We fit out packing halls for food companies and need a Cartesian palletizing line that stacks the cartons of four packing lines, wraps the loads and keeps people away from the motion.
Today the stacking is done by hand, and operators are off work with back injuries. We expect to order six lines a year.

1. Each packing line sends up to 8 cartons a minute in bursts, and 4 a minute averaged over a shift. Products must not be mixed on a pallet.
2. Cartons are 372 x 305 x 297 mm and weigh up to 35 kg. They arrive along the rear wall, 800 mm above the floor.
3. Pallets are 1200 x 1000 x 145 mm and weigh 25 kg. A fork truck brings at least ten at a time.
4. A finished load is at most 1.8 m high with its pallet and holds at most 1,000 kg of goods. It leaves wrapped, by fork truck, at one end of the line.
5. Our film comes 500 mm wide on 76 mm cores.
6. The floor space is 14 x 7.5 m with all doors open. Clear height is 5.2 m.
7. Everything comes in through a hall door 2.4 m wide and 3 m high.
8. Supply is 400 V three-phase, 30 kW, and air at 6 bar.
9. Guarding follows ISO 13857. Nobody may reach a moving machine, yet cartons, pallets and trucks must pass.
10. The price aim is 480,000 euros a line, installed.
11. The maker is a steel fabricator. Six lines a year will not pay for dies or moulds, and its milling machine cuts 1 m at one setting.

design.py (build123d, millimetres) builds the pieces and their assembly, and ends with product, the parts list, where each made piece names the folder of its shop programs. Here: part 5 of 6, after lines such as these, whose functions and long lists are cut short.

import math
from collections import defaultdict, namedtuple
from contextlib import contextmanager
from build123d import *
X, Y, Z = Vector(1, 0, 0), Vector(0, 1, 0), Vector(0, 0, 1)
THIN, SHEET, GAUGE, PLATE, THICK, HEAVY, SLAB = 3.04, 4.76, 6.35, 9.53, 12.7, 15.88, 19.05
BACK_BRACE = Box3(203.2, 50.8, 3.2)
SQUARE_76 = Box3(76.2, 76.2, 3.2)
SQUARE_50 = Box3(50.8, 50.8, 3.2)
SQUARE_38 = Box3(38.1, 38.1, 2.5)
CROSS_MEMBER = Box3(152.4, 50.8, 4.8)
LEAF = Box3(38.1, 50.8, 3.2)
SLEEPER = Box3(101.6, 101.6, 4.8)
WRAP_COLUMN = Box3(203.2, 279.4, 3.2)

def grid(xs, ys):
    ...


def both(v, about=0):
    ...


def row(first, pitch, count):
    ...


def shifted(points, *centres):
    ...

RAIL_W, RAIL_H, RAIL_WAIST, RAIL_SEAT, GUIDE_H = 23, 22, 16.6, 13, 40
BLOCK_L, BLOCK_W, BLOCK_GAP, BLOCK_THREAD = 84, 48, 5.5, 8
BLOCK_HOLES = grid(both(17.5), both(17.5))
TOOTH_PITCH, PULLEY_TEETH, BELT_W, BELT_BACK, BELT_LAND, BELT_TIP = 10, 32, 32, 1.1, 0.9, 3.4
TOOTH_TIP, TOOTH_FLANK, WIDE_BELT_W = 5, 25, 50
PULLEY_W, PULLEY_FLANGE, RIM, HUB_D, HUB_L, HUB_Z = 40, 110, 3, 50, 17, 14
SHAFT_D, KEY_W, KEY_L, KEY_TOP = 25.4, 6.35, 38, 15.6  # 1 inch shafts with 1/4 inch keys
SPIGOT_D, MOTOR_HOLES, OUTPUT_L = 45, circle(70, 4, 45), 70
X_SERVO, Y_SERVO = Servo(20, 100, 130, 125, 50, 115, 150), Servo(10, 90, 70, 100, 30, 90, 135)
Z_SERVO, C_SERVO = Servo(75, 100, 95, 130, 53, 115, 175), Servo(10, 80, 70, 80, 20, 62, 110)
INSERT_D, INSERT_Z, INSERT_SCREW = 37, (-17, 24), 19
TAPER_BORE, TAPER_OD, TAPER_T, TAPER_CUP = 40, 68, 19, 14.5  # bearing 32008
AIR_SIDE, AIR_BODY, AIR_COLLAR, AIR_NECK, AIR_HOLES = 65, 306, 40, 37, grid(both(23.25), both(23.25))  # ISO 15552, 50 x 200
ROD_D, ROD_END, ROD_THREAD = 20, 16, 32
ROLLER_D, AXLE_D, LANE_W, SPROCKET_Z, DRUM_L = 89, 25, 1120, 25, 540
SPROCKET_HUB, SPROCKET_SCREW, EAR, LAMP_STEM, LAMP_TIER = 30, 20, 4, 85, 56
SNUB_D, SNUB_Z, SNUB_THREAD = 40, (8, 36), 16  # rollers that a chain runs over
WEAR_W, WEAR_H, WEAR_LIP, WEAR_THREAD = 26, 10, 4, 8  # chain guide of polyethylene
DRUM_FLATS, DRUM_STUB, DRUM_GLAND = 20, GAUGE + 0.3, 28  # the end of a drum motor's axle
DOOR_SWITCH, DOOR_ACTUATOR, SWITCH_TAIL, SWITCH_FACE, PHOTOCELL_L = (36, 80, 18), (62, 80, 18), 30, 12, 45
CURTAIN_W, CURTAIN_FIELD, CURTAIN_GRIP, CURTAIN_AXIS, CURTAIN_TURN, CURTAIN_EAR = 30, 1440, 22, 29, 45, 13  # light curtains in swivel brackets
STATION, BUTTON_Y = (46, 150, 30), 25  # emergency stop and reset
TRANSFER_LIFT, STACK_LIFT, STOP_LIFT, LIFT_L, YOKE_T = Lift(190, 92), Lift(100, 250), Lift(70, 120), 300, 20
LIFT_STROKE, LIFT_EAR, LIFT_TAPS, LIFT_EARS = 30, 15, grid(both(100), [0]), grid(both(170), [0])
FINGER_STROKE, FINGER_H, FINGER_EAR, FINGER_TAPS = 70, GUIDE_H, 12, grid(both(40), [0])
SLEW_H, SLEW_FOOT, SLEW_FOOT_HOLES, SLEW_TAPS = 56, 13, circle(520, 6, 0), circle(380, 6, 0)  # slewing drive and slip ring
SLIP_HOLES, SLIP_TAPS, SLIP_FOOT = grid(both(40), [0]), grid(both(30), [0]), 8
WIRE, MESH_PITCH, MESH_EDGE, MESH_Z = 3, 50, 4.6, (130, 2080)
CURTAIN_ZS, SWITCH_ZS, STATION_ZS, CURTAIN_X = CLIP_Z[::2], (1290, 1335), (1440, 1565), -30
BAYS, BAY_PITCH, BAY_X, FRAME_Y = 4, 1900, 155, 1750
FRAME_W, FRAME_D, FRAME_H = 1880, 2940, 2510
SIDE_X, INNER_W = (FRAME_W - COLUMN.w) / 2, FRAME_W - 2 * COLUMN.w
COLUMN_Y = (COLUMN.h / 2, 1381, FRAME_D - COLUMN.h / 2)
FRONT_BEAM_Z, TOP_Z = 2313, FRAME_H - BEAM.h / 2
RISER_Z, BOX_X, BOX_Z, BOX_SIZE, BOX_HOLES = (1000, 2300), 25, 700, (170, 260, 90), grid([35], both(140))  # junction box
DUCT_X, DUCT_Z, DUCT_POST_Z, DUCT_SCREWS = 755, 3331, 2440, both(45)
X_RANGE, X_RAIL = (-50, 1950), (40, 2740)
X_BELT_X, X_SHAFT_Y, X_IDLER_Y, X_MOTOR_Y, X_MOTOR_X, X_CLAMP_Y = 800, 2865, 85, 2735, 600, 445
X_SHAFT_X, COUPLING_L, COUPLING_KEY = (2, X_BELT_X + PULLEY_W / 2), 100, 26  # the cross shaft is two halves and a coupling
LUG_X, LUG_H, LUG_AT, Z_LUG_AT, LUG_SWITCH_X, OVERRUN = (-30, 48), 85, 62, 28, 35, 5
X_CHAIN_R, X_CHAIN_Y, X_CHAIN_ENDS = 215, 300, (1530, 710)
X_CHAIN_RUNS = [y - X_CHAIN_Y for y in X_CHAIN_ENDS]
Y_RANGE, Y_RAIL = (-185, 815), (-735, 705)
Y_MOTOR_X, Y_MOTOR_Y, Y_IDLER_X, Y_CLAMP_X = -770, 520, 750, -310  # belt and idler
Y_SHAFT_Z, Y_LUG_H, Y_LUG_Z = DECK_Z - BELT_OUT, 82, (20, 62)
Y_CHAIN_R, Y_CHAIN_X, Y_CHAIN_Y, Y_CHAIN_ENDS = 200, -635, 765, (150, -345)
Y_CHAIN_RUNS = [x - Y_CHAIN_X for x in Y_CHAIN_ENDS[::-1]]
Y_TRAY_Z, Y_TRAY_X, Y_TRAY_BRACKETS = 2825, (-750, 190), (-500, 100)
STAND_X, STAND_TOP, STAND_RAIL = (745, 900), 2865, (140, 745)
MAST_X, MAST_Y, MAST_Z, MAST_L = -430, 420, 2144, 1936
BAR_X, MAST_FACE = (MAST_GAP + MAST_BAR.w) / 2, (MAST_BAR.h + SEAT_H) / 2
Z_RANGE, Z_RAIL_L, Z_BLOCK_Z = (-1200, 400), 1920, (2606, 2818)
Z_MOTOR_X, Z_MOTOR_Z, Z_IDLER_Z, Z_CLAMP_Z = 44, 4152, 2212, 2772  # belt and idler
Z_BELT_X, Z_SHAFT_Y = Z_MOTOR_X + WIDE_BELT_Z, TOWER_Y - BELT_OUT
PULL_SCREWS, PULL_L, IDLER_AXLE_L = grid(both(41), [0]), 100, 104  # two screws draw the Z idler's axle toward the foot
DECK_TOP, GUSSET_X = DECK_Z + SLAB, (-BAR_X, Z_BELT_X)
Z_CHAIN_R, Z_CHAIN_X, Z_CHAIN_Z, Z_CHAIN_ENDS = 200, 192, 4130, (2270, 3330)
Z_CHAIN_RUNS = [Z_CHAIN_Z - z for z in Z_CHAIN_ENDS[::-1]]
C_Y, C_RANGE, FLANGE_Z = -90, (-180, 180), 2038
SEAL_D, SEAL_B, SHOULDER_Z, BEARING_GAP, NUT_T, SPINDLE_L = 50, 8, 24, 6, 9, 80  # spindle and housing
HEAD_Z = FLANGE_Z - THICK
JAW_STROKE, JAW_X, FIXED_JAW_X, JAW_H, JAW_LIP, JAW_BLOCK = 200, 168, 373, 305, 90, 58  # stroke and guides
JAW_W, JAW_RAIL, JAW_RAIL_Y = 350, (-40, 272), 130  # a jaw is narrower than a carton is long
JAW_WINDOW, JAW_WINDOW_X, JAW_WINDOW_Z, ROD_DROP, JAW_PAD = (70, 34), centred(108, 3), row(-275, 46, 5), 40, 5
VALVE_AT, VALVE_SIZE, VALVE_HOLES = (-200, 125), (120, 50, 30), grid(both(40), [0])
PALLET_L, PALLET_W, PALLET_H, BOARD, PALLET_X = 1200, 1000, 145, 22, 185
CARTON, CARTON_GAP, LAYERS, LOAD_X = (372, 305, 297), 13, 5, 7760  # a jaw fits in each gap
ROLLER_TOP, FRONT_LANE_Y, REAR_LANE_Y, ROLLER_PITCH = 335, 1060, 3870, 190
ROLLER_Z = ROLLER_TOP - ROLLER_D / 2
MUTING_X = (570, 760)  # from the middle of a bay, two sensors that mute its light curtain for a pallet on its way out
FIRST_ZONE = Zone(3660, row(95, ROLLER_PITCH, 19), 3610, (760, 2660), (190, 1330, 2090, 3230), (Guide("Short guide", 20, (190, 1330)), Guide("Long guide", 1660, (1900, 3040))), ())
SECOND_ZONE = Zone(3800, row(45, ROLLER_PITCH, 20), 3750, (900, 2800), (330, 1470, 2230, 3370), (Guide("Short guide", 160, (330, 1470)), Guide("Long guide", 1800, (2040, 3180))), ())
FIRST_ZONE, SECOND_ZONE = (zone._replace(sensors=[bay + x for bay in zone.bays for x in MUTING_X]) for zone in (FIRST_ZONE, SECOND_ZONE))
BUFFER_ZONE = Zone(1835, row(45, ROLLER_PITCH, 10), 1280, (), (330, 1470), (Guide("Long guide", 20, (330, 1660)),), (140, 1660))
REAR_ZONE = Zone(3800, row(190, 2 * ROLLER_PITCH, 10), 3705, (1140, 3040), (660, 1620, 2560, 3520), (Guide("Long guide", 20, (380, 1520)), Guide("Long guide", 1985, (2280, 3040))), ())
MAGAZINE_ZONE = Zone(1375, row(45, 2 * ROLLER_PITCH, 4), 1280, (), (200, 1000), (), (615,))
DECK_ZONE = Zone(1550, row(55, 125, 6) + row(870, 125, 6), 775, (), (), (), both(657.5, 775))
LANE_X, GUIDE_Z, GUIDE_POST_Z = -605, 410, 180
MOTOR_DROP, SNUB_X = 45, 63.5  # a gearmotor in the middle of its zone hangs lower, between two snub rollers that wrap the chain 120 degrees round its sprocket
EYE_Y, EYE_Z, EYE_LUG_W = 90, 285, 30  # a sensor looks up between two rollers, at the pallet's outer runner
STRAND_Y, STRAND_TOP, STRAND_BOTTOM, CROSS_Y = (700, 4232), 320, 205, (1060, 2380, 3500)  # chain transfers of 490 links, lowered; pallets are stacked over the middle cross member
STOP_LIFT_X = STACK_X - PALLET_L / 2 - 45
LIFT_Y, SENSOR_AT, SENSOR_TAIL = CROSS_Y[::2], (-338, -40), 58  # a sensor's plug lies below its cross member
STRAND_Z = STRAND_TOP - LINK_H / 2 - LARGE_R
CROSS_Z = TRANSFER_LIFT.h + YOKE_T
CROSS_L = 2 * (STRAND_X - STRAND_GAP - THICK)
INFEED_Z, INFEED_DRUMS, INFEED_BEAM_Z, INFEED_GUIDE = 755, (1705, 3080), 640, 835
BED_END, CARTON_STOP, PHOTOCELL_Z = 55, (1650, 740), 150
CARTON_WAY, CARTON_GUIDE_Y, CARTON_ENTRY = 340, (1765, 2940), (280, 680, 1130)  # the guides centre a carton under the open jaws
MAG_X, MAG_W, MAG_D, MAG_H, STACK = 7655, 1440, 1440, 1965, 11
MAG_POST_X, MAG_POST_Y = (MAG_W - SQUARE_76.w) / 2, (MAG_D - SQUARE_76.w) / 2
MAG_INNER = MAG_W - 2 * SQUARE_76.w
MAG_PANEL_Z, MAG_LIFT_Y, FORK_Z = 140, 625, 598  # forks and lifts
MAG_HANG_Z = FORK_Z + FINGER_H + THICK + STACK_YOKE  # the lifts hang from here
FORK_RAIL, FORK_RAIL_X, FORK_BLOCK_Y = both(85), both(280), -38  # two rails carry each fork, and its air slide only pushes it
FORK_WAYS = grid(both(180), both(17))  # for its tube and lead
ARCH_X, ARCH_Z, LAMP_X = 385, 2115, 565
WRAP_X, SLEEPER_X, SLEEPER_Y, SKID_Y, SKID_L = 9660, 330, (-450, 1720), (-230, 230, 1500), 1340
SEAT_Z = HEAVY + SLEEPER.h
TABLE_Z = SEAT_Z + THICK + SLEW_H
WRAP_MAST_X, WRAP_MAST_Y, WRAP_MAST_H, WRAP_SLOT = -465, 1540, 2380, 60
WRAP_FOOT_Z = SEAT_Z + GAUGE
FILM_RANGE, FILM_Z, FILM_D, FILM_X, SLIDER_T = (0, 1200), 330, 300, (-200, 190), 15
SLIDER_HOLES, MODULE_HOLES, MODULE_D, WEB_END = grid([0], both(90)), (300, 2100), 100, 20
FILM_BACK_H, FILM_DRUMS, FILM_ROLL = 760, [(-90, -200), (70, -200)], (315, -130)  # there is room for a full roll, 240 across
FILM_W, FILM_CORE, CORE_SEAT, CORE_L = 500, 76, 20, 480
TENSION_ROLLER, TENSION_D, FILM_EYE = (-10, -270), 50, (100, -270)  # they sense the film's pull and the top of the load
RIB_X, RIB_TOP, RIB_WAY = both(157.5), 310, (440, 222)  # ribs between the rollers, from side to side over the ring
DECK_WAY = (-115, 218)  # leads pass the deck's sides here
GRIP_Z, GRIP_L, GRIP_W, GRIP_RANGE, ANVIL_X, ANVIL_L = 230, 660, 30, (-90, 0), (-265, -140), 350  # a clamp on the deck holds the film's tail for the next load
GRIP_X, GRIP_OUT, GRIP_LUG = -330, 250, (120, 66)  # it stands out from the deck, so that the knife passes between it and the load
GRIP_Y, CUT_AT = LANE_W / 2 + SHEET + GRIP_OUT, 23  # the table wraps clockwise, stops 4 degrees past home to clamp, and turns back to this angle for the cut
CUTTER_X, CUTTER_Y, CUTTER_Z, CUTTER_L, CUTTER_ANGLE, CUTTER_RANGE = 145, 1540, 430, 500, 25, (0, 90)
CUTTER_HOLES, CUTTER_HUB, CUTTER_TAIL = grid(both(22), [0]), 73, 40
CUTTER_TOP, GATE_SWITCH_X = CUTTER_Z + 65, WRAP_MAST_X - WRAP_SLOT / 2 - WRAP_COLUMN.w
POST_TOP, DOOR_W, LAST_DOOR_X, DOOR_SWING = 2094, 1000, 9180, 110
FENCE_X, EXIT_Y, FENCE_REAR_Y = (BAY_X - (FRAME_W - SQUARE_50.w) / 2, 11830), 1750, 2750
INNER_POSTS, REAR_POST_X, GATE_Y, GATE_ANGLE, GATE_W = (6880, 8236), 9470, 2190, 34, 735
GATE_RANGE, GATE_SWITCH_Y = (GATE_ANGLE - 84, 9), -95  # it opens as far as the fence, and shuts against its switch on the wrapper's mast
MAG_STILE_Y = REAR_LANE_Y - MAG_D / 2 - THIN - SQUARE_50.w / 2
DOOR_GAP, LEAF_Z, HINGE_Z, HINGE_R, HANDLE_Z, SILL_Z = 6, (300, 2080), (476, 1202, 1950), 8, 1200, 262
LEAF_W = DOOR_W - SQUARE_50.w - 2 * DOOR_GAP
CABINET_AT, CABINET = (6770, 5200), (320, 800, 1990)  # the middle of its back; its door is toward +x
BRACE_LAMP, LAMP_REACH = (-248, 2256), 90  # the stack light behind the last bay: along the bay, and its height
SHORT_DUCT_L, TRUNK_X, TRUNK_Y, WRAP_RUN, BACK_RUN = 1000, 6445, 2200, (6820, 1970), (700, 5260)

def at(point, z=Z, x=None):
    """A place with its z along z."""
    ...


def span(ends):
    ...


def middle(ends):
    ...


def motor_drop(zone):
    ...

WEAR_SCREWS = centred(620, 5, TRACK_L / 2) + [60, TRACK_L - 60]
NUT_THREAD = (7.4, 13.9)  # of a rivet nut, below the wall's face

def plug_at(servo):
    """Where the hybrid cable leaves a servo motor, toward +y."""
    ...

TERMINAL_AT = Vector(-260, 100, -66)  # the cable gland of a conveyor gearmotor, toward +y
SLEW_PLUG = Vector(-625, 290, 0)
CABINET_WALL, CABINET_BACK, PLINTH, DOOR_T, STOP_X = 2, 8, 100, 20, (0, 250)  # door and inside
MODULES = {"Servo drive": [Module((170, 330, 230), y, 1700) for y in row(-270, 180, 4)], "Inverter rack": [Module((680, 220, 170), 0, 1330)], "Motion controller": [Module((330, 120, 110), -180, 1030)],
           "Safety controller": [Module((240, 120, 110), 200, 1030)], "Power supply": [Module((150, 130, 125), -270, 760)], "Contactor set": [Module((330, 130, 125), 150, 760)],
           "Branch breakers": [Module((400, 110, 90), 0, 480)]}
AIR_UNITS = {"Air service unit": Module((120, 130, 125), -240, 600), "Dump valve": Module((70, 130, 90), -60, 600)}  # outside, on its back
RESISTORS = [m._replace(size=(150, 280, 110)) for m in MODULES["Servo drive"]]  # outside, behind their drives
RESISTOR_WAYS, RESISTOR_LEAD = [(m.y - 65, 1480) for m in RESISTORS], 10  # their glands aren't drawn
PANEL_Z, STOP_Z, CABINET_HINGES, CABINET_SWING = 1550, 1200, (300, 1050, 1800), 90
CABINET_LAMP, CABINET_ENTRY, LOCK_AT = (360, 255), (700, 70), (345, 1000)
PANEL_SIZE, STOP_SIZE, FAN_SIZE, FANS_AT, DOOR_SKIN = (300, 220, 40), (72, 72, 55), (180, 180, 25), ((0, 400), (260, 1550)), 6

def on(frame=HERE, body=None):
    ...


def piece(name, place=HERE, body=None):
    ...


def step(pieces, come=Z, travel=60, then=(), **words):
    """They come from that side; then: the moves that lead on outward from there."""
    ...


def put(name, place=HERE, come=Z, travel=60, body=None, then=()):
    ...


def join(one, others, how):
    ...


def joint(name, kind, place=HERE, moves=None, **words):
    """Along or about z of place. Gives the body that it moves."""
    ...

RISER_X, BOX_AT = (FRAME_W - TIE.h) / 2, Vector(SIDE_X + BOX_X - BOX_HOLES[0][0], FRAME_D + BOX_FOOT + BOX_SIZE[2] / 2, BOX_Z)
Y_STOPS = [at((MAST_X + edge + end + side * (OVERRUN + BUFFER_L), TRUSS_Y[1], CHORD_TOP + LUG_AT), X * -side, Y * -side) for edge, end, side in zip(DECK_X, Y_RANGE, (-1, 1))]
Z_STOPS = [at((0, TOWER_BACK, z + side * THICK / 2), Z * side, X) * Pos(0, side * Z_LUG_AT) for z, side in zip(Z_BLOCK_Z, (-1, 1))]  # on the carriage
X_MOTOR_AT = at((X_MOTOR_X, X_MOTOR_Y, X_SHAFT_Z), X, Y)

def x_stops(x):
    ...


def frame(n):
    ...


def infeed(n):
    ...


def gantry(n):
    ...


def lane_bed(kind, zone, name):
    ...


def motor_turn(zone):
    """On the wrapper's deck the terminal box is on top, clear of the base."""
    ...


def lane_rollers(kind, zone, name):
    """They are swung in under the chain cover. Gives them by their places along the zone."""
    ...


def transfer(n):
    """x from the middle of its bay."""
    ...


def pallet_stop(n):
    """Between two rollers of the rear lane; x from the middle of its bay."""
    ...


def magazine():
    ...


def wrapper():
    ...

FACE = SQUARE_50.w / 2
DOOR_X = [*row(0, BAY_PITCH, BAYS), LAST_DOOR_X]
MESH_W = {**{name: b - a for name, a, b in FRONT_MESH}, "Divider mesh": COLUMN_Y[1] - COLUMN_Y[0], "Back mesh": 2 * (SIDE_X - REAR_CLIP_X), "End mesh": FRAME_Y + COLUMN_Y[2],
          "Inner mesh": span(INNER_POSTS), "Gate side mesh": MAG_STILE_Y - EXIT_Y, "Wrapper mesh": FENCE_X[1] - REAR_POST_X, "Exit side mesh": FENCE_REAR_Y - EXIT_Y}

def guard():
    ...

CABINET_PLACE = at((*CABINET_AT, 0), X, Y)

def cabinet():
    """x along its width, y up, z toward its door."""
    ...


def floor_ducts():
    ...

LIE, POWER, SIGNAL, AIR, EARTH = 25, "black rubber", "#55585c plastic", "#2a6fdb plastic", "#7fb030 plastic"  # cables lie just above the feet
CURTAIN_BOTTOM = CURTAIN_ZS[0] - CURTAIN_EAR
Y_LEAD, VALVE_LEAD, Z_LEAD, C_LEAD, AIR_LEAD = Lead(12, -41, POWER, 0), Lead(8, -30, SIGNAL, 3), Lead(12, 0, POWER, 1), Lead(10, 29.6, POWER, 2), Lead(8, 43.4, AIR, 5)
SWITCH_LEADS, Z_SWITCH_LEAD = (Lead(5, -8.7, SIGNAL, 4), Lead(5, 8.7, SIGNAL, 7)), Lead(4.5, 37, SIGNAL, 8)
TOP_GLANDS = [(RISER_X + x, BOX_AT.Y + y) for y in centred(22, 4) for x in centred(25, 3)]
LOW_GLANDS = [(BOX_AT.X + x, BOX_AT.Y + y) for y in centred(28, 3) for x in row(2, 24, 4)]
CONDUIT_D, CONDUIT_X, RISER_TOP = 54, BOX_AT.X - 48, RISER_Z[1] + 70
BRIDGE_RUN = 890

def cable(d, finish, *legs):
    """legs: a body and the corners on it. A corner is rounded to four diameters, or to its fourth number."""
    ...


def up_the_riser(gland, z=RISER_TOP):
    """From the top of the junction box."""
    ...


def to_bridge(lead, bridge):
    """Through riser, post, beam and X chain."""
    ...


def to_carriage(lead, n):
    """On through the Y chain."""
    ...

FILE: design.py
def to_mast(lead, n):
    """On through the Z chain, and out in front of the mast's foot."""
    x, back, peak, low = MAST_X + Z_CHAIN_X + lead.lane, MAST_Y + 2 * Z_CHAIN_R, Z_CHAIN_Z + Z_CHAIN_R, MAST_Z + 16
    return [*to_carriage(lead, n), (f"carriage {n}", [(x, back, Z_CHAIN_ENDS[1] + 60), (x, back, peak, Z_CHAIN_R)]),
            (f"mast {n}", [(x, MAST_Y, peak, Z_CHAIN_R), (x, MAST_Y, Z_CHAIN_ENDS[0] + 60), (x, MAST_Y, low), (x + 100, MAST_Y, low), (x + 100, MAST_Y + C_Y - lead.lane / 2, low)])]


def gantry_wiring(n):
    bridge, mast, head = (f"{name} {n}" for name in ("bridge", "mast", "head"))
    (x, y, z), back = (X_MOTOR_AT * Pos(plug_at(X_SERVO))).position, TOP_GLANDS[9][1]
    cable(12, POWER, ("floor", [*up_the_riser(9), (x, back, RISER_TOP), (x, back, z + 55), (x, y, z + 55), (x, y, z)]))
    x, y, z = (at((Y_MOTOR_X, Y_MOTOR_Y, Y_SHAFT_Z), Y, -X) * Pos(plug_at(Y_SERVO))).position
    rear, under = BRIDGE_RUN + Y_LEAD.lane, Y_TRAY_Z - 30
    cable(*Y_LEAD[::2], *to_bridge(Y_LEAD, bridge), (bridge, [(500, rear, under), (-SIDE_X + 40, rear, under), (-SIDE_X + 40, 560, under), (x, y + 110, z + 60), (x, y, z + 60), (x, y, z)]))
    x, y, z = (at((MAST_X + Z_MOTOR_X, MAST_Y + Z_SHAFT_Y, Z_MOTOR_Z), X, -Z) * Pos(plug_at(Z_SERVO))).position
    bar, front, low, high = MAST_X + BAR_X, MAST_Y - MAST_FACE - 9, MAST_Z + 16, z - 100
    cable(*Z_LEAD[::2], *to_mast(Z_LEAD, n), (mast, [(bar + 60, MAST_Y + C_Y, low), (bar, front, low + 160), (bar, front, high), (x, front - 30, high), (x, y + 60, high), (x, y + 60, z), (x, y, z)]))
    x, y, z = (at((MAST_X, MAST_Y + C_Y, MAST_Z), -Z, Y) * Pos(plug_at(C_SERVO))).position
    cable(*C_LEAD[::2], *to_mast(C_LEAD, n), (mast, [(x + 90, y - C_LEAD.lane / 2, low), (x + 90, y, z), (x, y, z)]))
    axis, port = Vector(MAST_X, MAST_Y + C_Y), FLANGE_Z + VALVE_SIZE[2] / 2
    for lead, r, dy in ((VALVE_LEAD, 150, -10), (AIR_LEAD, 165, 10)):  # a loose turn round the spindle, long enough for half a turn each way
        turn = [(*(axis + p + Z * (MAST_Z - 45)), r) for p in ((r + 40, -r), (-r, -r))]
        end = axis + VALVE_AT + (VALVE_SIZE[0] / 2, dy, port)
        cable(*lead[::2], *to_mast(lead, n), (mast, turn), (head, [end + (70, -90, 20), end + X * 70, end]))
    for dx, x in ((30, -150), (-30, -280)):
        start = axis + VALVE_AT + (dx, -VALVE_SIZE[1] / 2, port)
        cable(6, AIR, (head, [start, start - Y * 50, axis + (x, 0, port), axis + (x, 0, HEAD_Z - GUIDE_H - ROD_DROP + AIR_SIDE / 2)]))
    tail = Pos(LUG_SWITCH_X, 0, -SWITCH_TAIL)
    for lead, side, stop in zip(SWITCH_LEADS, (-1, 1), Y_STOPS):
        (x, y, z), rear, turn = (stop * tail).position, BRIDGE_RUN + lead.lane, side * (STAND_X[1] + 25)
        cable(*lead[::2], *to_bridge(lead, bridge), (bridge, [(DUCT_X + side * 100, rear, z), (turn, rear, z), (turn, y, z), (x, y, z)]))
    front, rear = ((stop * tail).position for stop in x_stops(SIDE_X))
    cable(5, SIGNAL, ("floor", [*up_the_riser(6, TOP_Z), (front.X, FRAME_D - 50, TOP_Z), (front.X, -45, TOP_Z), (front.X, -45, front.Z), front]))
    cable(5, SIGNAL, ("floor", [*up_the_riser(11, rear.Z), (rear.X, FRAME_D - 50, rear.Z), rear]))
    with_mast, carriage = Vector(MAST_X, MAST_Y), f"carriage {n}"
    lower, upper = (with_mast + (stop * tail).position for stop in Z_STOPS)  # one lead serves both, through a T plug
    over, window = [with_mast + (x, 200, DECK_TOP + 4) for x in (150, LUG_SWITCH_X)], with_mast + (200, 60)
    plug = [*over, (upper.X, upper.Y, DECK_TOP + 4), upper]
    cable(Z_SWITCH_LEAD.d, SIGNAL, *to_carriage(Z_SWITCH_LEAD, n), (carriage, [with_mast + (215, 200, DECK_TOP + 170), *plug]))
    cable(Z_SWITCH_LEAD.d, SIGNAL, (carriage, [*plug[::-1], window + Y * 90 + Z * (DECK_TOP + 20), window + Z * (DECK_TOP + 20), window + Z * (lower.Z + 45), lower + Z * 45, lower]))
    if n == BAYS:
        x, y = BRACE_LAMP[0], COLUMN_Y[2] + BACK_BRACE.h / 2 + LAMP_REACH
        cable(6, SIGNAL, ("floor", [*up_the_riser(10), (DUCT_X, TOP_GLANDS[10][1], RISER_TOP - 30), (x + 100, y, BRACE_LAMP[1] - 60), (x, y, BRACE_LAMP[1] - 60), (x, y, BRACE_LAMP[1])]))


def bay_wiring(n):
    """From the bottom of the junction box to infeed, transfer and light curtain."""
    def down(gland, x):
        return [(*LOW_GLANDS[gland], BOX_Z - BOX_SIZE[1] / 2), (*LOW_GLANDS[gland], LIE), (x, LOW_GLANDS[gland][1], LIE)]

    beside, rise, lift = DRUM_L / 2 + 70, COLUMN_Y[2] - 90, f"transfer lift {n}"
    gland, eye = (DRUM_L / 2 + DRUM_GLAND, INFEED_DRUMS[0], INFEED_Z), Vector(0, CARTON_STOP[0] - GAUGE - PHOTOCELL_L, CARTON_STOP[1] + PHOTOCELL_Z)
    cable(8, POWER, ("floor", [*down(0, beside), (beside, rise, LIE), (beside, rise, INFEED_Z), (beside, *gland[1:]), gland]))
    x = beside - 30
    cable(5, SIGNAL, ("floor", [*down(1, x), (x, rise, LIE), (x, rise, INFEED_GUIDE - 15), (x, eye.Y - 22, INFEED_GUIDE - 15), (x, eye.Y - 22, eye.Z), eye - Y * 22, eye]))
    x, y, z = (at((-CROSS_L / 2, STRAND_Y[1] - FRAME_Y, STRAND_Z), -X, Y) * Pos(TERMINAL_AT)).position
    cable(10, POWER, ("floor", [*down(2, x), (x, y + 200, LIE)]), (lift, [(x, y, LIE + 15), (x, y, z)]))
    for k, y in enumerate(y - FRAME_Y for y in LIFT_Y):
        x = 230 + 15 * k
        cable(10, AIR, ("floor", [*down(4 + k, x), (x, y + 180, LIE), (0, y + 180, LIE), (0, y + TRANSFER_LIFT.w / 2, LIE)]))
    x, y = STOP_LIFT_X + STOP_LIFT.w / 2, REAR_LANE_Y - FRAME_Y
    cable(8, AIR, ("floor", [*down(6, x + 45), (x + 45, y, LIE), (x, y, LIE)]))
    for k, (x, y) in enumerate(shifted([SENSOR_AT], *grid([0], [y - FRAME_Y for y in CROSS_Y]))):
        lane = -230 - 8 * k
        cable(5, SIGNAL, ("floor", [*down(8 + k, lane), (lane, y + 120, LIE)]), (lift, [(x, y, LIE + 15), (x, y, CROSS_Z + CROSS_MEMBER.h - SENSOR_TAIL)]))

    def receiver(dx):
        x, y = SIDE_X + CURTAIN_X + dx, -CURTAIN_GRIP / 2
        return [(x, y - 60, LIE), (x, y, 120), (x, y, CURTAIN_BOTTOM)]

    x = SIDE_X - 170
    cable(8, SIGNAL, ("floor", [*down(3, x), (x, -70, LIE), *receiver(-8)]))
    for k, x in enumerate(MUTING_X):
        y = FRONT_LANE_Y - LANE_W / 2 + EYE_Y - FRAME_Y
        cable(5, SIGNAL, ("floor", [*under_eye(x, y, 1), (x + 90, -250, LIE), *receiver(8 * k)]))


def under_eye(x, y, side):
    """From a lane sensor down to the floor."""
    z = EYE_Z - SWITCH_TAIL
    return [(x, y, z), (x, y, z - 20), (x + side * 90, y, z - 20), (x + side * 90, y, LIE)]


def cabinet_wiring():
    """The leads run in front of the modules. Those to the door hang in a loop beside its hinges."""
    front, hinge = 255, -CABINET[1] / 2 + 75

    def terminal(name, dx=0, k=0):
        m = MODULES[name][k]
        x, y = m.y + dx, m.z - m.size[1] / 2
        return [(x, y, 60), (x, y - 60, 60), (x, y - 60, front)]

    def port(name, dx=0):
        m = AIR_UNITS[name]
        return [(m.y + dx, m.z + m.size[1] / 2 + dy, -60) for dy in (0, 60)]

    def link(d, finish, start, end):
        cable(d, finish, ("floor", [*start, *end[::-1]]))

    def to_door(d, finish, start, x, y, z=CABINET[0]):
        cable(d, finish, ("floor", [*start, (hinge, y - 380, front)]), ("cabinet door", [(hinge, y - 80, front), (x, y - 80, front), (x, y, front), (x, y, z)]))

    site = CABINET[1] / 2
    to_door(20, POWER, [(site + 60, LIE, -20), (site - 110, LIE, -20), (site - 110, LIE, 200), (site - 110, 300, 200)], STOP_X[1] - 11, STOP_Z)
    link(12, AIR, [(site + 60, 900, -60), (port("Air service unit")[0][0] - 30, 900, -60)], port("Air service unit", -30)[:1])
    link(12, AIR, port("Air service unit", 30), port("Dump valve", -15))
    to_door(20, POWER, terminal("Contactor set", 145), STOP_X[1] + 11, STOP_Z)
    link(20, POWER, terminal("Contactor set", -120), terminal("Branch breakers", 170))
    for k, end in enumerate([terminal("Inverter rack", -60), *(terminal("Servo drive", 40, n) for n in range(BAYS))]):
        link(12, POWER, terminal("Branch breakers", 54 * k - 115), end)
    for n, (m, (x, y)) in enumerate(zip(RESISTORS, RESISTOR_WAYS)):
        link(RESISTOR_LEAD, POWER, [terminal("Servo drive", x - m.y, n)[0], (x, y, 60)], [(x, m.z - m.size[1] / 2, -60), (x, y, -60)])
    link(10, POWER, terminal("Branch breakers", -170), terminal("Power supply"))
    to_door(6, EARTH, terminal("Contactor set", 100), -250, 900, CABINET[0] - DOOR_SKIN)
    to_door(6, SIGNAL, terminal("Power supply", -50), -10, PANEL_Z)
    to_door(6, SIGNAL, terminal("Power supply", -25), FANS_AT[0][0], FANS_AT[0][1] + 70)
    to_door(6, SIGNAL, terminal("Safety controller", -60), STOP_X[0], STOP_Z)
    to_door(6, SIGNAL, terminal("Motion controller", 90), 10, PANEL_Z)
    for dx, end in ((25, terminal("Motion controller", -120)), (50, terminal("Safety controller", -90))):
        link(6, SIGNAL, terminal("Power supply", dx), end)
    link(6, SIGNAL, terminal("Safety controller", 60), terminal("Contactor set", 40))
    x = port("Dump valve", 15)[0][0]
    link(6, SIGNAL, [*terminal("Safety controller", 90), (x + 90, 250, 200), (x + 90, 50, 200), (x + 90, 50, -20), (x + 90, 250, -20)], [*port("Dump valve", 15), (x + 90, 725, -60)])
    lamp = [(CABINET_LAMP[0], CABINET[2] - dy, CABINET_LAMP[1]) for dy in (0, 120)]
    for dx, end in ((-90, lamp), (-45, terminal("Servo drive", -40)), (45, terminal("Inverter rack", -120))):
        link(6, SIGNAL, terminal("Motion controller", dx), end)

def from_cabinet(name, y, z, k=0):
    """From a module through the cabinet's floor and plinth, or down from the dump valve, to the floor at y and z."""
    if name in AIR_UNITS:
        m = AIR_UNITS[name]
        x, port = CABINET_AT[0] - 20, CABINET_AT[1] + m.y + 13 * (k % 5 - 2)
        return [(x - 14 * (k // 5), port, m.z - m.size[1] / 2), (x - 14 * (k // 5), port, 400), (x, y, 200), (x, y, z)]
    m = MODULES[name][k]
    face, middle_y, shaft = CABINET_AT[0] + CABINET_BACK + m.size[2], CABINET_AT[1] + m.y, CABINET_AT[0] + 210
    start = [(shaft, middle_y, m.z - m.size[1] / 2)] if face > shaft else [(face, middle_y, m.z), (shaft, middle_y, m.z)]
    return [*start, (shaft, middle_y, 900), (shaft, y, 400), (shaft, y, z)]


def line_wiring(zones):
    for k, bay in enumerate(row(BAY_X, BAY_PITCH, BAYS)):
        y, box, low = BACK_RUN[1] + (65, -5, -75, 150)[k], FRAME_Y + BOX_AT.Y, BOX_Z - BOX_SIZE[1] / 2
        x, z, back = bay + CONDUIT_X, CONDUIT_D / 2 + 1, 50 * (k == BAYS - 1)
        cable(CONDUIT_D, POWER, ("floor", [*from_cabinet("Servo drive", y, z, k), (x - back, y, z, 165), (x, box, z, 165), (x, box, low)]))
        x, box = bay + LOW_GLANDS[11][0], FRAME_Y + LOW_GLANDS[11][1]
        start, turn = (box + 200, box) if back else (y + 35, box + 140)
        cable(12, AIR, ("floor", [*from_cabinet("Dump valve", start, 8, k), (x - 60, start, 8), (x - 60, turn, 8), (x, box, 200), (x, box, low)]))
    runs, tubes = iter(range(44)), iter(range(BAYS, 10))

    def feed(d, finish, name, y, *corners, then=()):
        """Along the trunk to y, and on by the corners; those without a height lie on the floor."""
        layer, lane = divmod(next(runs), 11)
        x, slot, z = TRUNK_X - 5 + 11 * lane, CABINET_AT[1] - 60 - 14 * lane, 8 + 12 * layer
        start = from_cabinet(name, slot, z, next(tubes) if name in AIR_UNITS else 0)
        cable(d, finish, ("floor", [*start, (x, slot, z), (x, y, z), *((*p, z)[:3] for p in corners)]), *then)

    front, rear, yard = FRONT_LANE_Y - 200, REAR_LANE_Y - 200, iter(row(WRAP_RUN[1], 8, 14))
    out, edge = WRAP_RUN[0] + 2 * SHORT_DUCT_L + 45, 170  # where the duct to the wrapper ends, and a height over its floor

    def to_wrapper(d, finish, name, *corners, then=()):
        y = next(yard)
        feed(d, finish, name, y, (out, y), *corners, then=then)

    x, y, z = (with_table := Vector(WRAP_X, FRONT_LANE_Y)) + Z * (SEAT_Z + THICK)
    for d, finish, name, dy in ((10, POWER, "Inverter rack", -11), (8, SIGNAL, "Motion controller", 0), (8, AIR, "Dump valve", 11)):
        to_wrapper(d, finish, name, (out, y + dy, 7), (x, y + dy, 7), (x, y + dy, z))
    for _, zone, _, place in zones:
        lane = place.position.Y - 200
        x, y, z = (place * at((zone.motor, -LANE_W / 2 - SHEET, ROLLER_Z - motor_drop(zone)), Y) * Pos(TERMINAL_AT)).position
        feed(10, POWER, "Inverter rack", lane, (x, lane), (x, y, LIE), (x, y, z))
        for along in zone.sensors if not zone.bays else ():
            x, y, _ = (place * Pos(along, EYE_Y - LANE_W / 2)).position
            feed(5, SIGNAL, "Motion controller", lane, (x + 90, lane), *under_eye(x, y, 1)[::-1])
    x, y, z = with_table + SLEW_PLUG + Z * (SEAT_Z + THICK)
    to_wrapper(10, POWER, "Inverter rack", (out, y), (x - 70, y, z), (x, y, z))
    x, y = WRAP_X + WRAP_MAST_X, FRONT_LANE_Y + WRAP_MAST_Y - WRAP_COLUMN.h / 2
    to_wrapper(10, POWER, "Inverter rack", (out, y - 80), (out, y - 80, edge), (x, y - 80, edge), (x, y, edge))
    base = Vector(x, y - SLIDER_T - GAUGE, FILM_Z + GAUGE)  # coiled leads to the film carriage, drawn straight
    for p in FILM_DRUMS:
        end = base + (*p, -DRUM_GLAND)
        to_wrapper(8, POWER, "Inverter rack", (out, end.Y), (out, end.Y, edge), then=[("film lift", [(end.X, end.Y, edge + 20), end])])
    eye, side = base + (FILM_EYE[0], FILM_EYE[1] + GAUGE + PHOTOCELL_L, DRUM_L + GAUGE + EYE_Y), base.X + FILM_X[0] - 12
    cell, nose = base + (*TENSION_ROLLER, -GAUGE), base.Y - FILM_D - 15
    to_wrapper(5, SIGNAL, "Motion controller", (out, nose), (out, nose, edge),
               then=[("film lift", [(side, nose, edge + 20), (side, nose, eye.Z), (side + 90, nose, eye.Z), (side + 90, eye.Y + 30, eye.Z), eye + Y * 30, eye])])
    to_wrapper(5, SIGNAL, "Motion controller", (out, cell.Y), (out, cell.Y, edge), then=[("film lift", [(cell.X + 13, cell.Y, edge + 20), cell + X * 13])])
    x, y = WRAP_X + CUTTER_X - SQUARE_76.w / 2 - 30, FRONT_LANE_Y + CUTTER_Y + 33
    valve_leads = (8, AIR, "Dump valve", -1), (5, SIGNAL, "Motion controller", 1)
    for d, finish, source, side in valve_leads:
        u, v, z = x + 7 * side, y - 215, edge - 25 + 7 * side
        to_wrapper(d, finish, source, (out, v), (out, v, z), (u, v, z), (u, y + 70, z), (u, y + 70, CUTTER_Z), (u, y, CUTTER_Z))
    x, y, z = with_table + (GATE_SWITCH_X - DOOR_SWITCH[2] / 2, WRAP_MAST_Y + GATE_SWITCH_Y, middle(SWITCH_ZS) - DOOR_SWITCH[1] / 2)
    to_wrapper(5, SIGNAL, "Safety controller", (out, y + 40), (out, y + 40, edge), (x, y + 40, edge), (x, y + 40, z - 100), (x, y, z - 50), (x, y, z))
    behind, beyond = FENCE_REAR_Y + 110, FENCE_X[1] + 100
    for x, y in ((FENCE_X[1], EXIT_Y - FACE - CURTAIN_GRIP / 2), (FENCE_X[1] - FACE - 2 * WIRE - CURTAIN_GRIP / 2, EXIT_Y)):
        to_wrapper(6, SIGNAL, "Safety controller", (out, behind), (beyond, behind), (beyond, EXIT_Y - 90), (x, EXIT_Y - 90), (x, y, 120), (x, y, CURTAIN_BOTTOM))
    left = MAG_X - MAG_W / 2 - 60
    for name, side in (("front", -1), ("rear", 1)):  # those of the forks are coiled, and drawn straight
        for d, finish, source, off in valve_leads:
            y, z = REAR_LANE_Y + side * MAG_LIFT_Y + off * 12, MAG_HANG_Z - 100
            feed(d, finish, source, rear, (left, rear), (left, y), (left, y, z), (MAG_X - LIFT_L / 2, y, z))
            x, way_y, under = MAG_X + FORK_WAYS[0][0], REAR_LANE_Y + side * MAG_LIFT_Y + off * FORK_WAYS[1][1], FORK_Z + FINGER_H - 19
            cable(d - 2 * (d > 5), finish, ("floor", [(MAG_X - LIFT_L / 2, way_y, z - 40), (x - 40, way_y, z - 40)]), (f"{name} stack lift", [(x, way_y, under + 90), (x, way_y, under), (MAG_X - 75, way_y, under)]))
        x, y = MAG_X + MAG_POST_X, REAR_LANE_Y + side * (MAG_INNER - CURTAIN_GRIP) / 2
        feed(6, SIGNAL, "Safety controller", rear, (x, rear), (x, y), (x, y, CURTAIN_BOTTOM))
    x, y = MAG_X + LAMP_X, REAR_LANE_Y - MAG_D / 2 - 20
    feed(6, SIGNAL, "Motion controller", rear, (x - 160, rear), (x - 160, y), (x - 160, y, MAG_H + 30), (x - 60, y + 48, MAG_H + 30), (x - 10, REAR_LANE_Y - MAG_POST_Y, MAG_H + 30))
    x, low, high = INNER_POSTS[1] + FACE + STATION[2] / 2, *both(STATION[1] / 2, middle(STATION_ZS))
    feed(6, SIGNAL, "Safety controller", rear, (x, rear), (x, MAG_STILE_Y), (x, MAG_STILE_Y, low))
    for post in (*(x + DOOR_W for x in DOOR_X), FENCE_X[1]):  # one lead to each stop station carries its own, the lock's and the sender's cores
        lane, side, y = front if post < LOAD_X else 70, post + FACE + 7, -FACE - STATION[2] / 2
        feed(8, SIGNAL, "Safety controller", lane, (post + 95, lane), (post + 95, 0), (side, 0, 120), (side, 0, low - 130), (side, y, low - 80), (post + 8, y, low - 35), (post + 8, y, low))
        if post != FENCE_X[1]:
            cable(5, SIGNAL, ("floor", [(post - 8, -FACE - 9, low), (post - 8, -FACE - 9, middle(SWITCH_ZS) + DOOR_SWITCH[1] / 2)]))
        socket, over = FACE + 2 * WIRE + CURTAIN_GRIP / 2, CURTAIN_ZS[1] + 80
        cable(5, SIGNAL, ("floor", [(post, y, high), (post, y, high + 40), (side, y, high + 90), (side, 0, high + 140), (side, 0, over), (side, socket, over), (post, socket, over), (post, socket, CURTAIN_ZS[1] + CURTAIN_EAR)]))


def deck_wiring():
    """From the top of the slip ring."""
    def rise(x, y, z):
        return [(x, y, TABLE_Z), (x, y, z)]

    x, z = DECK_WAY
    gland = (at((0, -LANE_W / 2 - SHEET, ROLLER_Z - MOTOR_DROP), Y) * motor_turn(DECK_ZONE) * Pos(TERMINAL_AT)).position
    cable(10, POWER, ("turntable", [*rise(0, -8, z), (x, -300, z), (x, gland.Y, z), (x, gland.Y, gland.Z + 50), gland + Z * 50, gland]))
    for d, finish, side in ((8, AIR, -1), (5, SIGNAL, 1)):
        u, outside, port = x + 5 * side, LANE_W / 2 + 70 + 10 * side, Vector(GRIP_X - 33, GRIP_Y + 45, GRIP_Z + 10 * side)
        cable(d, finish, ("turntable", [*rise(5 * side, 8, z), (u, 300, z), (u, outside, z), (port.X - 55, outside, port.Z), port - X * 55, port]))
    for along in DECK_ZONE.sensors:
        u, (y, z) = along - DECK_ZONE.length / 2, RIB_WAY
        cable(5, SIGNAL, ("turntable", [*rise(u / 65, 0, z), (u / 8, -y, z), (u * 0.8, -y, z), (u, EYE_Y - LANE_W / 2, z), (u, EYE_Y - LANE_W / 2, EYE_Z - SWITCH_TAIL)]))


# ================================================================ the whole line
def load(rollers):
    """Five layers of nine cartons."""
    below = [join(put("Pallet", travel=200), rollers, "rests")] * 9
    cells = grid(*(row(-size - CARTON_GAP, size + CARTON_GAP, 3) for size in CARTON[:2]))
    for z in row(PALLET_H, CARTON[2], LAYERS):
        below = [join(carton, [under], "rests") for carton, under in zip(step([piece("Carton", Pos(x, y, z)) for x, y in cells]), below)]


def line():
    front, buffer_x, rear_end = FRONT_LANE_Y, LANE_X + FIRST_ZONE.length + SECOND_ZONE.length, LANE_X + 2 * REAR_ZONE.length
    zones = [("First", FIRST_ZONE, "front lane 1", Pos(LANE_X, front)), ("Second", SECOND_ZONE, "front lane 2", Pos(LANE_X + FIRST_ZONE.length, front)), ("Buffer", BUFFER_ZONE, "buffer lane", Pos(buffer_x, front)),
             ("Rear", REAR_ZONE, "rear lane 1", at((rear_end - REAR_ZONE.length, REAR_LANE_Y, 0), Z, -X)), ("Rear", REAR_ZONE, "rear lane 2", at((rear_end, REAR_LANE_Y, 0), Z, -X)),
             ("Magazine", MAGAZINE_ZONE, "magazine lane", at((rear_end + MAGAZINE_ZONE.length, REAR_LANE_Y, 0), Z, -X))]
    bays, rollers = list(enumerate(row(BAY_X, BAY_PITCH, BAYS), 1)), {}
    for *zone, place in zones:
        with on(place):
            lane_bed(*zone)
    for n, x in bays:
        with on(Pos(x)):
            transfer(n)
            pallet_stop(n)
    for *zone, place in zones:
        with on(place):
            rollers[zone[0]] = lane_rollers(*zone)
    for n, x in bays:
        with on(Pos(x, FRAME_Y)):
            for build in (frame, infeed, gantry, gantry_wiring, bay_wiring):
                build(n)
    with on(Pos(MAG_X, REAR_LANE_Y)):
        magazine()
    with on(Pos(WRAP_X, front)):
        wrapper()
        deck_wiring()
    with on(CABINET_PLACE):
        cabinet()
        cabinet_wiring()
    floor_ducts()
    guard()
    line_wiring(zones)
    for n, x in bays:
        with on(Pos(x + PALLET_X, front, ROLLER_TOP)):
            put("Pallet", travel=200, body=joint(f"pallet {n}", "slide", range=(0, 200), loose=True))  # it only lies on the rollers
    with on(Pos(LOAD_X, front, ROLLER_TOP)):
        load([roller for x, roller in rollers["Buffer"].items() if abs(buffer_x + x - LOAD_X) < PALLET_L / 2])
    below = list(rollers["Magazine"].values())
    for z in row(ROLLER_TOP, PALLET_H, STACK):
        below = [join(put("Pallet", Pos(MAG_X, REAR_LANE_Y, z), travel=MAG_H + 2 - z, then=[X * 600]), below, "rests")]


# ================================================================ list of pieces
STEEL, ALUMINIUM = "mild steel S235", "aluminium 6061-T6"
GREY, DARK, YELLOW, RED, BLACK = "#94979b paint", "#4a4c50 paint", "#c9c530 paint", "#c0303a paint", "#2c2d30 paint"
PITCHES = {6: 1, 8: 1.25, 10: 1.5, 12: 1.75, 14: 2}


def made(material, finish, names):
    return {name: {"folder": name.lower().replace(" ", "_"), "material": material, "finish": finish} for name in names.split(", ")}


def bought(sold_as, material, finish, grams, *threads, **words):
    return {"bought": sold_as, "material": material, "finish": finish, "grams": grams, **({"threads": sum(threads, [])} if threads else {}), **words}


def threads(d, points, zs, plane=Plane.XY, male=False, pitch=None):
    ends = [[list(plane.from_local_coords((*p, z))) for z in zs] for p in points]
    return [{"male": male, "d": d, "pitch": pitch or PITCHES[d], "from": a, "to": b} for a, b in ends]


def rail_set(axis, length):
    name = f"profile rail guide size 25, {length:g} long, with sealed blocks"
    return {f"{axis} rail": bought(name, "steel", "steel", round(3.2 * length)), f"{axis} block": bought(name, "steel", "steel", 510, threads(6, BLOCK_HOLES, (GUIDE_H, GUIDE_H - BLOCK_THREAD)))}


def servo_set(axis, rating, gear_grams, motor_grams):
    name = f"servo gearmotor 400 V {rating}, planetary gearbox, 24 V brake, absolute encoder, thermal protector"
    taps = [] if axis == "C" else [threads(8, MOTOR_HOLES, (0, -18))]
    return {f"{axis} gearbox": bought(name, "steel", RED, gear_grams, *taps), f"{axis} motor": bought(name, "aluminium", BLACK, motor_grams), f"{axis} output shaft": bought(name, "steel", "steel", 280 if axis == "C" else 440)}


def unit(sold_as, parts):
    return {name: bought(sold_as, *rest) for name, rest in parts.items()}


def actuator_set(kind, valves):
    hub = "steel", "steel", 330, threads(6, CUTTER_HOLES, (CUTTER_HUB, CUTTER_HUB - 12))
    return unit(f"rotary air actuator 20 N m {valves}, 6 bar", {f"{kind} actuator": ("aluminium", "aluminium", 900), f"{kind} hub": hub})


def axle_threads(length):
    return threads(12, [(0, 0)], (0, 25)) + threads(12, [(0, 0)], (length, length - 25))


def set_screw_thread(z):
    return threads(8, [(0, z)], (25, KEY_TOP), Plane.YZ)


INSERT_THREAD = threads(6, [(0, INSERT_SCREW)], (INSERT_D / 2, SHAFT_D / 2), Plane.YZ)
ZONES = {"First": FIRST_ZONE, "Second": SECOND_ZONE, "Buffer": BUFFER_ZONE, "Rear": REAR_ZONE, "Magazine": MAGAZINE_ZONE, "Deck": DECK_ZONE}
BELTS = {"X belt": (X_SHAFT_Y - X_IDLER_Y, BELT_W), "X motor belt": (X_SHAFT_Y - X_MOTOR_Y, BELT_W), "Y belt": (Y_IDLER_X - Y_MOTOR_X, BELT_W), "Z belt": (Z_MOTOR_Z - Z_IDLER_Z, WIDE_BELT_W)}
CHAINS = {"X cable chain": (X_CHAIN_R, *X_CHAIN_RUNS), "Y cable chain": (Y_CHAIN_R, *Y_CHAIN_RUNS), "Z cable chain": (Z_CHAIN_R, *Z_CHAIN_RUNS)}
LEAF_MESH_Z = (LEAF_Z[0] + 15, LEAF_Z[1] - 15)
PLUGS = {"Plug 38": SQUARE_38, "Plug 50": SQUARE_50, "Plug 76": SQUARE_76, "Plug 100": SLEEPER, "Leaf plug": LEAF}
MESHES = {**{name: (width, MESH_Z) for name, width in MESH_W.items()}, "Back mesh": (MESH_W["Back mesh"], MESH_Z, CARTON_ENTRY), "Door mesh": (LEAF_W - LEAF.w, LEAF_MESH_Z), "Gate mesh": (GATE_W - LEAF.w, LEAF_MESH_Z)}
MODULE_NAMES = {"Servo drive": ("four-axis servo drive 400 V, 4 x 9 A, 27 A peak, safe torque off, brake outputs, braking chopper", 7500), "Inverter rack": ("rack of 19 inverters 400 V, 3 A each, safe torque off", 16000),
                "Motion controller": ("motion controller 24 V 30 W, EtherCAT", 1200), "Safety controller": ("safety controller 24 V 10 W", 800), "Power supply": ("power supply 400 V to 24 V 40 A, fused", 2400),
                "Contactor set": ("main breaker 63 A and two safety contactors 400 V", 3000), "Branch breakers": ("six three-pole circuit breakers 400 V: 5 x 25 A, 1 x 6 A", 2300),
                "Air service unit": ("air filter and regulator G1/2, 6 bar, with lockable shut-off", 1500), "Dump valve": ("two-channel safety exhaust valve G1/2, 24 V, with soft start and manifold", 1400)}

PIECES = {
    **made(STEEL, GREY, "Column foot, Column, Side beam, Cross tube, Front beam, Front tie, Rear tie, Front brace, Rear brace, Back brace, Infeed beam, Cable riser, Post pad, Cable post, Cable beam, Tie spacer, Lamp lug, Back duct, Floor duct, Tread plate"),
    **made(STEEL, GREY, "X strip, Buffer lug, Bearing pad, X motor shelf, X motor sled, X motor plate, X motor gusset, X idler plate, Jack lug"),
    **made(STEEL, GREY, "End plate, End beam, Clamp seat, Top chord, Low chord, Truss post, Truss diagonal, Y strip, Y drive lug, Y motor plate, Y idler plate, Tray bracket, Y tray, X tray, Tray stand, Stand rail"),
    **made(STEEL, GREY, "Carriage plate, Guide plate, Z buffer lug, Carriage gusset, Cage post, Chain post, Cage bar, Cage arm, Cage stay, Chain guide, Y chain lug"),
    **made(STEEL, GREY, "Mast bar, Z strip, Mast web, Mast foot, Mast cap, Z motor plate, Z chain lug, Cylinder hanger"),
    **made(STEEL, GREY, ", ".join(f"{kind} {side} side" for kind in ZONES for side in ("drive", "idle"))),
    **made(STEEL, GREY, "Lane stand, Guide post, Long guide, Short guide, Sensor lug, Stop blade, Strand plate, Chain track, Cross member, Infeed side, Infeed drive side, Nip guard, Tunnel, Infeed bed, Carton guide, Carton stop"),
    **made(STEEL, GREY, "Magazine foot, Magazine post, Magazine stile, Stack guide, Fork carrier, Magazine beam, Magazine shelf, Lift pad, Magazine fork"),
    **made(STEEL, GREY, "Skid, Sleeper, Ring seat, Table plate, Table rib, Film clamp arm, Film anvil, Wrapper floor, Wrapper column, Wrapper cap, Wrapper web, Film back, Film base, Film top, Film hood, Film post, Cutter post, Cutter arm"),
    **made(STEEL, DARK, "Jaw, Magazine panel"),
    **made(STEEL, YELLOW, "Post foot, Fence post, Lintel, Sill, Door stile, Door rail, Gate rail, Guard tie, Arch post, Arch bar"),
    **made("steel C45", "blackened steel", "Cross shaft, Transfer shaft, Idler stud, Idler axle, Slide nut, Spindle, Spindle housing"),
    **made(ALUMINIUM, "aluminium", "Idler, Wide idler, Belt clamp, Wide belt clamp, Head plate, Jaw spacer"),
    **made("rubber NBR", "black rubber", "Jaw pad, Film pad"),
    **made(STEEL, GREY, "Carriage rib, Clamp lug"), **made(STEEL, DARK, "Guard strip"),
    **rail_set("X", span(X_RAIL)), **rail_set("Y", span(Y_RAIL)), **rail_set("Z", Z_RAIL_L), **rail_set("Jaw", span(JAW_RAIL)), **rail_set("Fork", span(FORK_RAIL)),
    **servo_set("X", "1.5 kW 10:1", 6000, 6500), **servo_set("Y", "0.75 kW 15:1", 3300, 3700), **servo_set("Z", "3 kW 12:1", 7000, 10500), **servo_set("C", "0.4 kW 50:1", 2800, 1900),
    **{name: bought(f"timing belt {width} AT10 with steel cords, {2 * centres + TOOTH_PITCH * PULLEY_TEETH} long", "rubber", "black rubber", round((centres + 160) * width / 80), flexible=True) for name, (centres, width) in BELTS.items()},
    **{name: bought(f"cable chain 110 x 70, R{radius}, with end brackets and strain relief combs", "PA6", "#5d6066 plastic", round(1.9 * (a + b + math.pi * radius)), flexible=True) for name, (radius, a, b) in CHAINS.items()},
    **{f"{kind} chain": bought(f"roller chain 10B-1, {kind.lower()} zone", "steel", "blackened steel", round(1.9 * zone.length)) for kind, zone in ZONES.items()},
    **{name: bought(f"welded mesh 50 x 50 x 3, {width:.0f} x {span(zs)}", "steel", YELLOW, round(width * span(zs) * 0.0022)) for name, (width, zs, *_) in MESHES.items()},
    **{name: bought(f"tube end plug {w} x {h}", "LDPE", "black plastic", round(w * h / 220)) for name, (w, h, _) in PLUGS.items()},
    **{name: bought(sold_as, "steel", "light grey paint", grams) for name, (sold_as, grams) in MODULE_NAMES.items()},
    **unit("pillow block bearing UCP205-16", {"Pillow block": ("cast iron", DARK, 620), "Pillow insert": ("steel", "steel", 180, INSERT_THREAD)}),
    **unit("flange bearing unit UCFL205-16", {"Flange bearing": ("cast iron", DARK, 450), "Flange insert": ("steel", "steel", 180, INSERT_THREAD)}),
    **unit("double row ball bearing 3205-2RS", {"Idler outer ring": ("steel", "steel", 120), "Idler inner ring": ("steel", "steel", 60)}),
    **unit("taper roller bearing 32008", {"Bearing cup": ("steel", "steel", 95), "Bearing cone": ("steel", "steel", 180)}),
    **unit("air cylinder ISO 15552 50 x 200, 6 bar", {"Jaw cylinder": ("aluminium", "aluminium", 1750, threads(8, AIR_HOLES, (0, -16)), threads(8, AIR_HOLES, (-AIR_BODY, 16 - AIR_BODY))),
                                                      "Jaw rod": ("steel", "chrome", 800, threads(ROD_END, [(0, 0)], (AIR_NECK + JAW_STROKE + ROD_THREAD, AIR_NECK + JAW_STROKE), male=True, pitch=1.5))}),
    **unit("sprocket roller 89 x 1120 on ball bearings, 15 teeth", {"Tail roller": ("steel", "zinc steel", 8200), "Tail roller axle": ("steel", "zinc steel", 4300, axle_threads(LANE_W))}),
    "Roller": bought("sprocket roller 89 x 1120 with axle and ball bearings, 15 teeth", "steel", "zinc steel", 12500, axle_threads(LANE_W)),
    **unit("drum motor 89 x 540, 400 V 0.16 kW, thermal protector", {"Drum motor shell": ("steel", "zinc steel", 4000), "Drum motor axle": ("steel", "zinc steel", 6000, axle_threads(DRUM_L)[:1])}),
    **unit("idler drum 89 x 540 on ball bearings", {"Drum shell": ("steel", "zinc steel", 3800), "Drum axle": ("steel", "zinc steel", 2000, axle_threads(DRUM_L))}),
    **unit("worm gear motor 400 V 0.55 kW 32:1, encoder, thermal protector", {"Lane gearmotor": ("aluminium", RED, 15000, threads(8, MOTOR_HOLES, (0, -18))), "Lane output shaft": ("steel", "steel", 400)}),
    **unit("hollow shaft worm gear motor 400 V 0.75 kW 80:1, encoder, thermal protector", {"Transfer gearmotor": ("aluminium", RED, 17000, threads(8, MOTOR_HOLES, (0, -18))), "Hollow output": ("steel", "steel", 700)}),
    **unit("idler sprocket 10B-1, 45 teeth, on a ball bearing", {"Idler sprocket": ("steel", "blackened steel", 3500), "Idler sprocket bush": ("steel", "steel", 60)}),
    **unit("single-acting guided air cylinder 160 x 30, 6 bar", {"Lift cylinder": ("aluminium", "aluminium", 10000), "Lift yoke": ("steel", "zinc steel", 6000, threads(10, LIFT_TAPS, (0, -18)))}),
    **unit("guided air cylinder 50 x 60, spring return, 6 bar", {"Stop cylinder": ("aluminium", "aluminium", 4200), "Stop yoke": ("steel", "zinc steel", 3000, threads(10, LIFT_TAPS, (0, -18)))}),
    **unit("three-position guided air cylinder 80 x 175 with rod lock and 24 V valves, 6 bar", {"Stack cylinder": ("aluminium", "aluminium", 11000), "Stack yoke": ("steel", "zinc steel", 8500, threads(10, LIFT_TAPS, (0, -18)))}),
    **unit("twin rod air cylinder slide 25 x 70 with 24 V valve, 6 bar", {"Fork slide": ("aluminium", "aluminium", 850), "Fork table": ("aluminium", "aluminium", 1200, threads(8, FINGER_TAPS, (FINGER_H, FINGER_H - 13)))}),
    **unit("slewing drive with worm gear motor 400 V 1.1 kW 140:1, encoder, thermal protector", {"Slewing drive": ("cast iron", DARK, 55000), "Slewing ring": ("steel", "steel", 21000, threads(12, SLEW_TAPS, (SLEW_H, SLEW_H - 25)))}),
    **unit("slip ring 18 x 10 A 400 V with one air passage", {"Slip ring": ("aluminium", "aluminium", 400, threads(6, SLIP_HOLES, (0, SLIP_FOOT))), "Slip ring rotor": ("aluminium", "aluminium", 170, threads(6, SLIP_TAPS, (SLEW_H, SLEW_H - 10)))}),
    **unit("linear actuator, belt axis with brake gearmotor 400 V 0.37 kW, thermal protector", {"Film axis": ("aluminium", DARK, 32000, threads(8, grid([0], [z - WRAP_FOOT_Z for z in MODULE_HOLES]), (-MODULE_D, 18 - MODULE_D), Plane.XZ)),
                                                                             "Film slider": ("aluminium", "aluminium", 900, threads(10, SLIDER_HOLES, (SLIDER_T, SLIDER_T - 18), Plane.XZ))}),
    **actuator_set("Cutter", "with 24 V valve"), **actuator_set("Clamp", "with 24 V valve and check valves"),
    **unit("drum motor 89 x 540 with polyurethane lagging, 400 V 0.16 kW, thermal protector", {"Stretch roller shell": ("steel", "light grey plastic", 4000),
                                                                                               "Stretch roller axle": ("steel", "zinc steel", 6000, axle_threads(DRUM_L)[:1])}),
    **unit("web tension roller 50 x 540 on ball bearings, with load cell", {"Tension roller shell": ("aluminium", "aluminium", 750), "Tension roller axle": ("steel", "zinc steel", 2000, axle_threads(DRUM_L))}),
    **unit("roll holder for 76 cores, on ball bearings, with friction brake", {"Film spindle": ("aluminium", "aluminium", 1400), "Film spindle axle": ("steel", "zinc steel", 1850, axle_threads(CORE_L)[:1])}),
    **unit("weld-on stop hinge 80, 110 degrees", {"Hinge pin half": ("steel", GREY, 105), "Hinge eye half": ("steel", GREY, 75)}),
    **unit("weld-on stop hinge 80, 90 degrees", {"Cabinet hinge pin": ("steel", DARK, 105), "Cabinet hinge eye": ("steel", DARK, 75)}),
    **unit("emergency stop station with reset button, two contacts, 24 V", {"Stop station": ("PC", "#c9c530 plastic", 170), "Stop button": ("PC", "#d02020 plastic", 25)}),
    **unit("stack light 24 V 6 W, three tiers", {"Lamp base": ("aluminium", "aluminium", 120), "Green lamp": ("PC", "#18b050 plastic", 80), "Amber lamp": ("PC", "#e8d020 plastic", 80), "Red lamp": ("PC", "#e02020 plastic", 80)}),
    "Pulley": bought("timing pulley 32 AT10, 32 teeth, keyed 1 inch bore", "aluminium", "aluminium", 850, set_screw_thread(HUB_L / 2)),
    "Wide pulley": bought("timing pulley 50 AT10, 32 teeth, keyed 1 inch bore", "aluminium", "aluminium", 1200, set_screw_thread(HUB_L / 2)),
    "Coupling": bought("rigid coupling, keyed 1 inch bore", "steel", "blackened steel", 1100, *(set_screw_thread(z) for z in both(COUPLING_KEY))),
    "Motor sprocket": bought("sprocket 10B-1, 15 teeth, keyed 1 inch bore", "steel", "blackened steel", 650, set_screw_thread(SPROCKET_SCREW)),
    "Strand sprocket": bought("sprocket 10B-1, 45 teeth, keyed 1 inch bore", "steel", "blackened steel", 3700, set_screw_thread(SPROCKET_SCREW)),
    "Strand chain": bought("roller chain 10B-1 with straight plates, transfer", "steel", "#3a3f66 paint", 7400),
    "Snub roller": bought("chain roller 40 x 28 on a ball bearing, M10 boss", "steel", "zinc steel", 260, threads(10, [(0, 0)], (0, SNUB_THREAD))),
    "Wear strip": bought("chain guide for 10B-1, UHMW polyethylene, with M6 inserts", "HDPE", "black plastic", 930, threads(6, grid(WEAR_SCREWS, [0]), (0, WEAR_THREAD))),
    "Floor anchor": bought("floor anchor M12 with nut and washer", "steel", "zinc steel", 45),
    "Infeed belt": bought("laced conveyor belt 480 x 2", "rubber", "black rubber", 3800, flexible=True),
    "Key": bought("parallel key 1/4 x 1/4 x 1 1/2", "steel", "steel", 12),
    "Set screw": {"bought": "ISO4026 M8x10"}, "Insert set screw": {"bought": "ISO4026 M6x6"}, "Rod nut": {"bought": "ISO10511 M16x1.5"}, "Dowel": {"bought": "ISO2338 8x20"},
    "Pull screw": {"bought": f"ISO4017 M10x{PULL_L}"}, "Pull nut": {"bought": "ISO4032 M10"},
    "Idler bolt": bought("flange bolt DIN 6921 M12x80", "steel", "zinc steel", 95, threads(12, [(0, 0)], (-80, -50), male=True)),
    "Flange bolt M6x20": bought("flange bolt DIN 6921 M6x20", "steel", "zinc steel", 9, threads(6, [(0, 0)], (-20, -2), male=True)),
    "Mesh clip": bought("mesh clip M6x20, flanged", "steel", "zinc steel", 8, threads(6, [(0, 0)], (-20, 0), male=True)),
    "Rivet nut": bought("blind rivet nut M6, reduced head, sheet 3-5.5, steel", "steel", "zinc steel", 4, threads(6, [(0, 0)], [-z for z in NUT_THREAD])),
    "Circlip": bought("bore circlip DIN 472 52 x 2", "spring steel", "blackened steel", 9, flexible=True),
    "Film knife": bought("film knife 475 x 40 x 3, hardened", "stainless steel 420", "steel", 410),
    "Lock nut": bought("lock nut KM8, self-locking", "steel", "steel", 85, threads(TAPER_BORE, [(0, 0)], (0, NUT_T), pitch=1.5)),
    "Grommet": bought("cable grommet 25", "rubber", "black rubber", 1),
    "Deck grommet": bought("cable grommet 25, for 5 mm sheet", "rubber", "black rubber", 1),
    "Shaft seal": bought("shaft seal 50 x 68 x 7", "rubber NBR", "black rubber", 20),
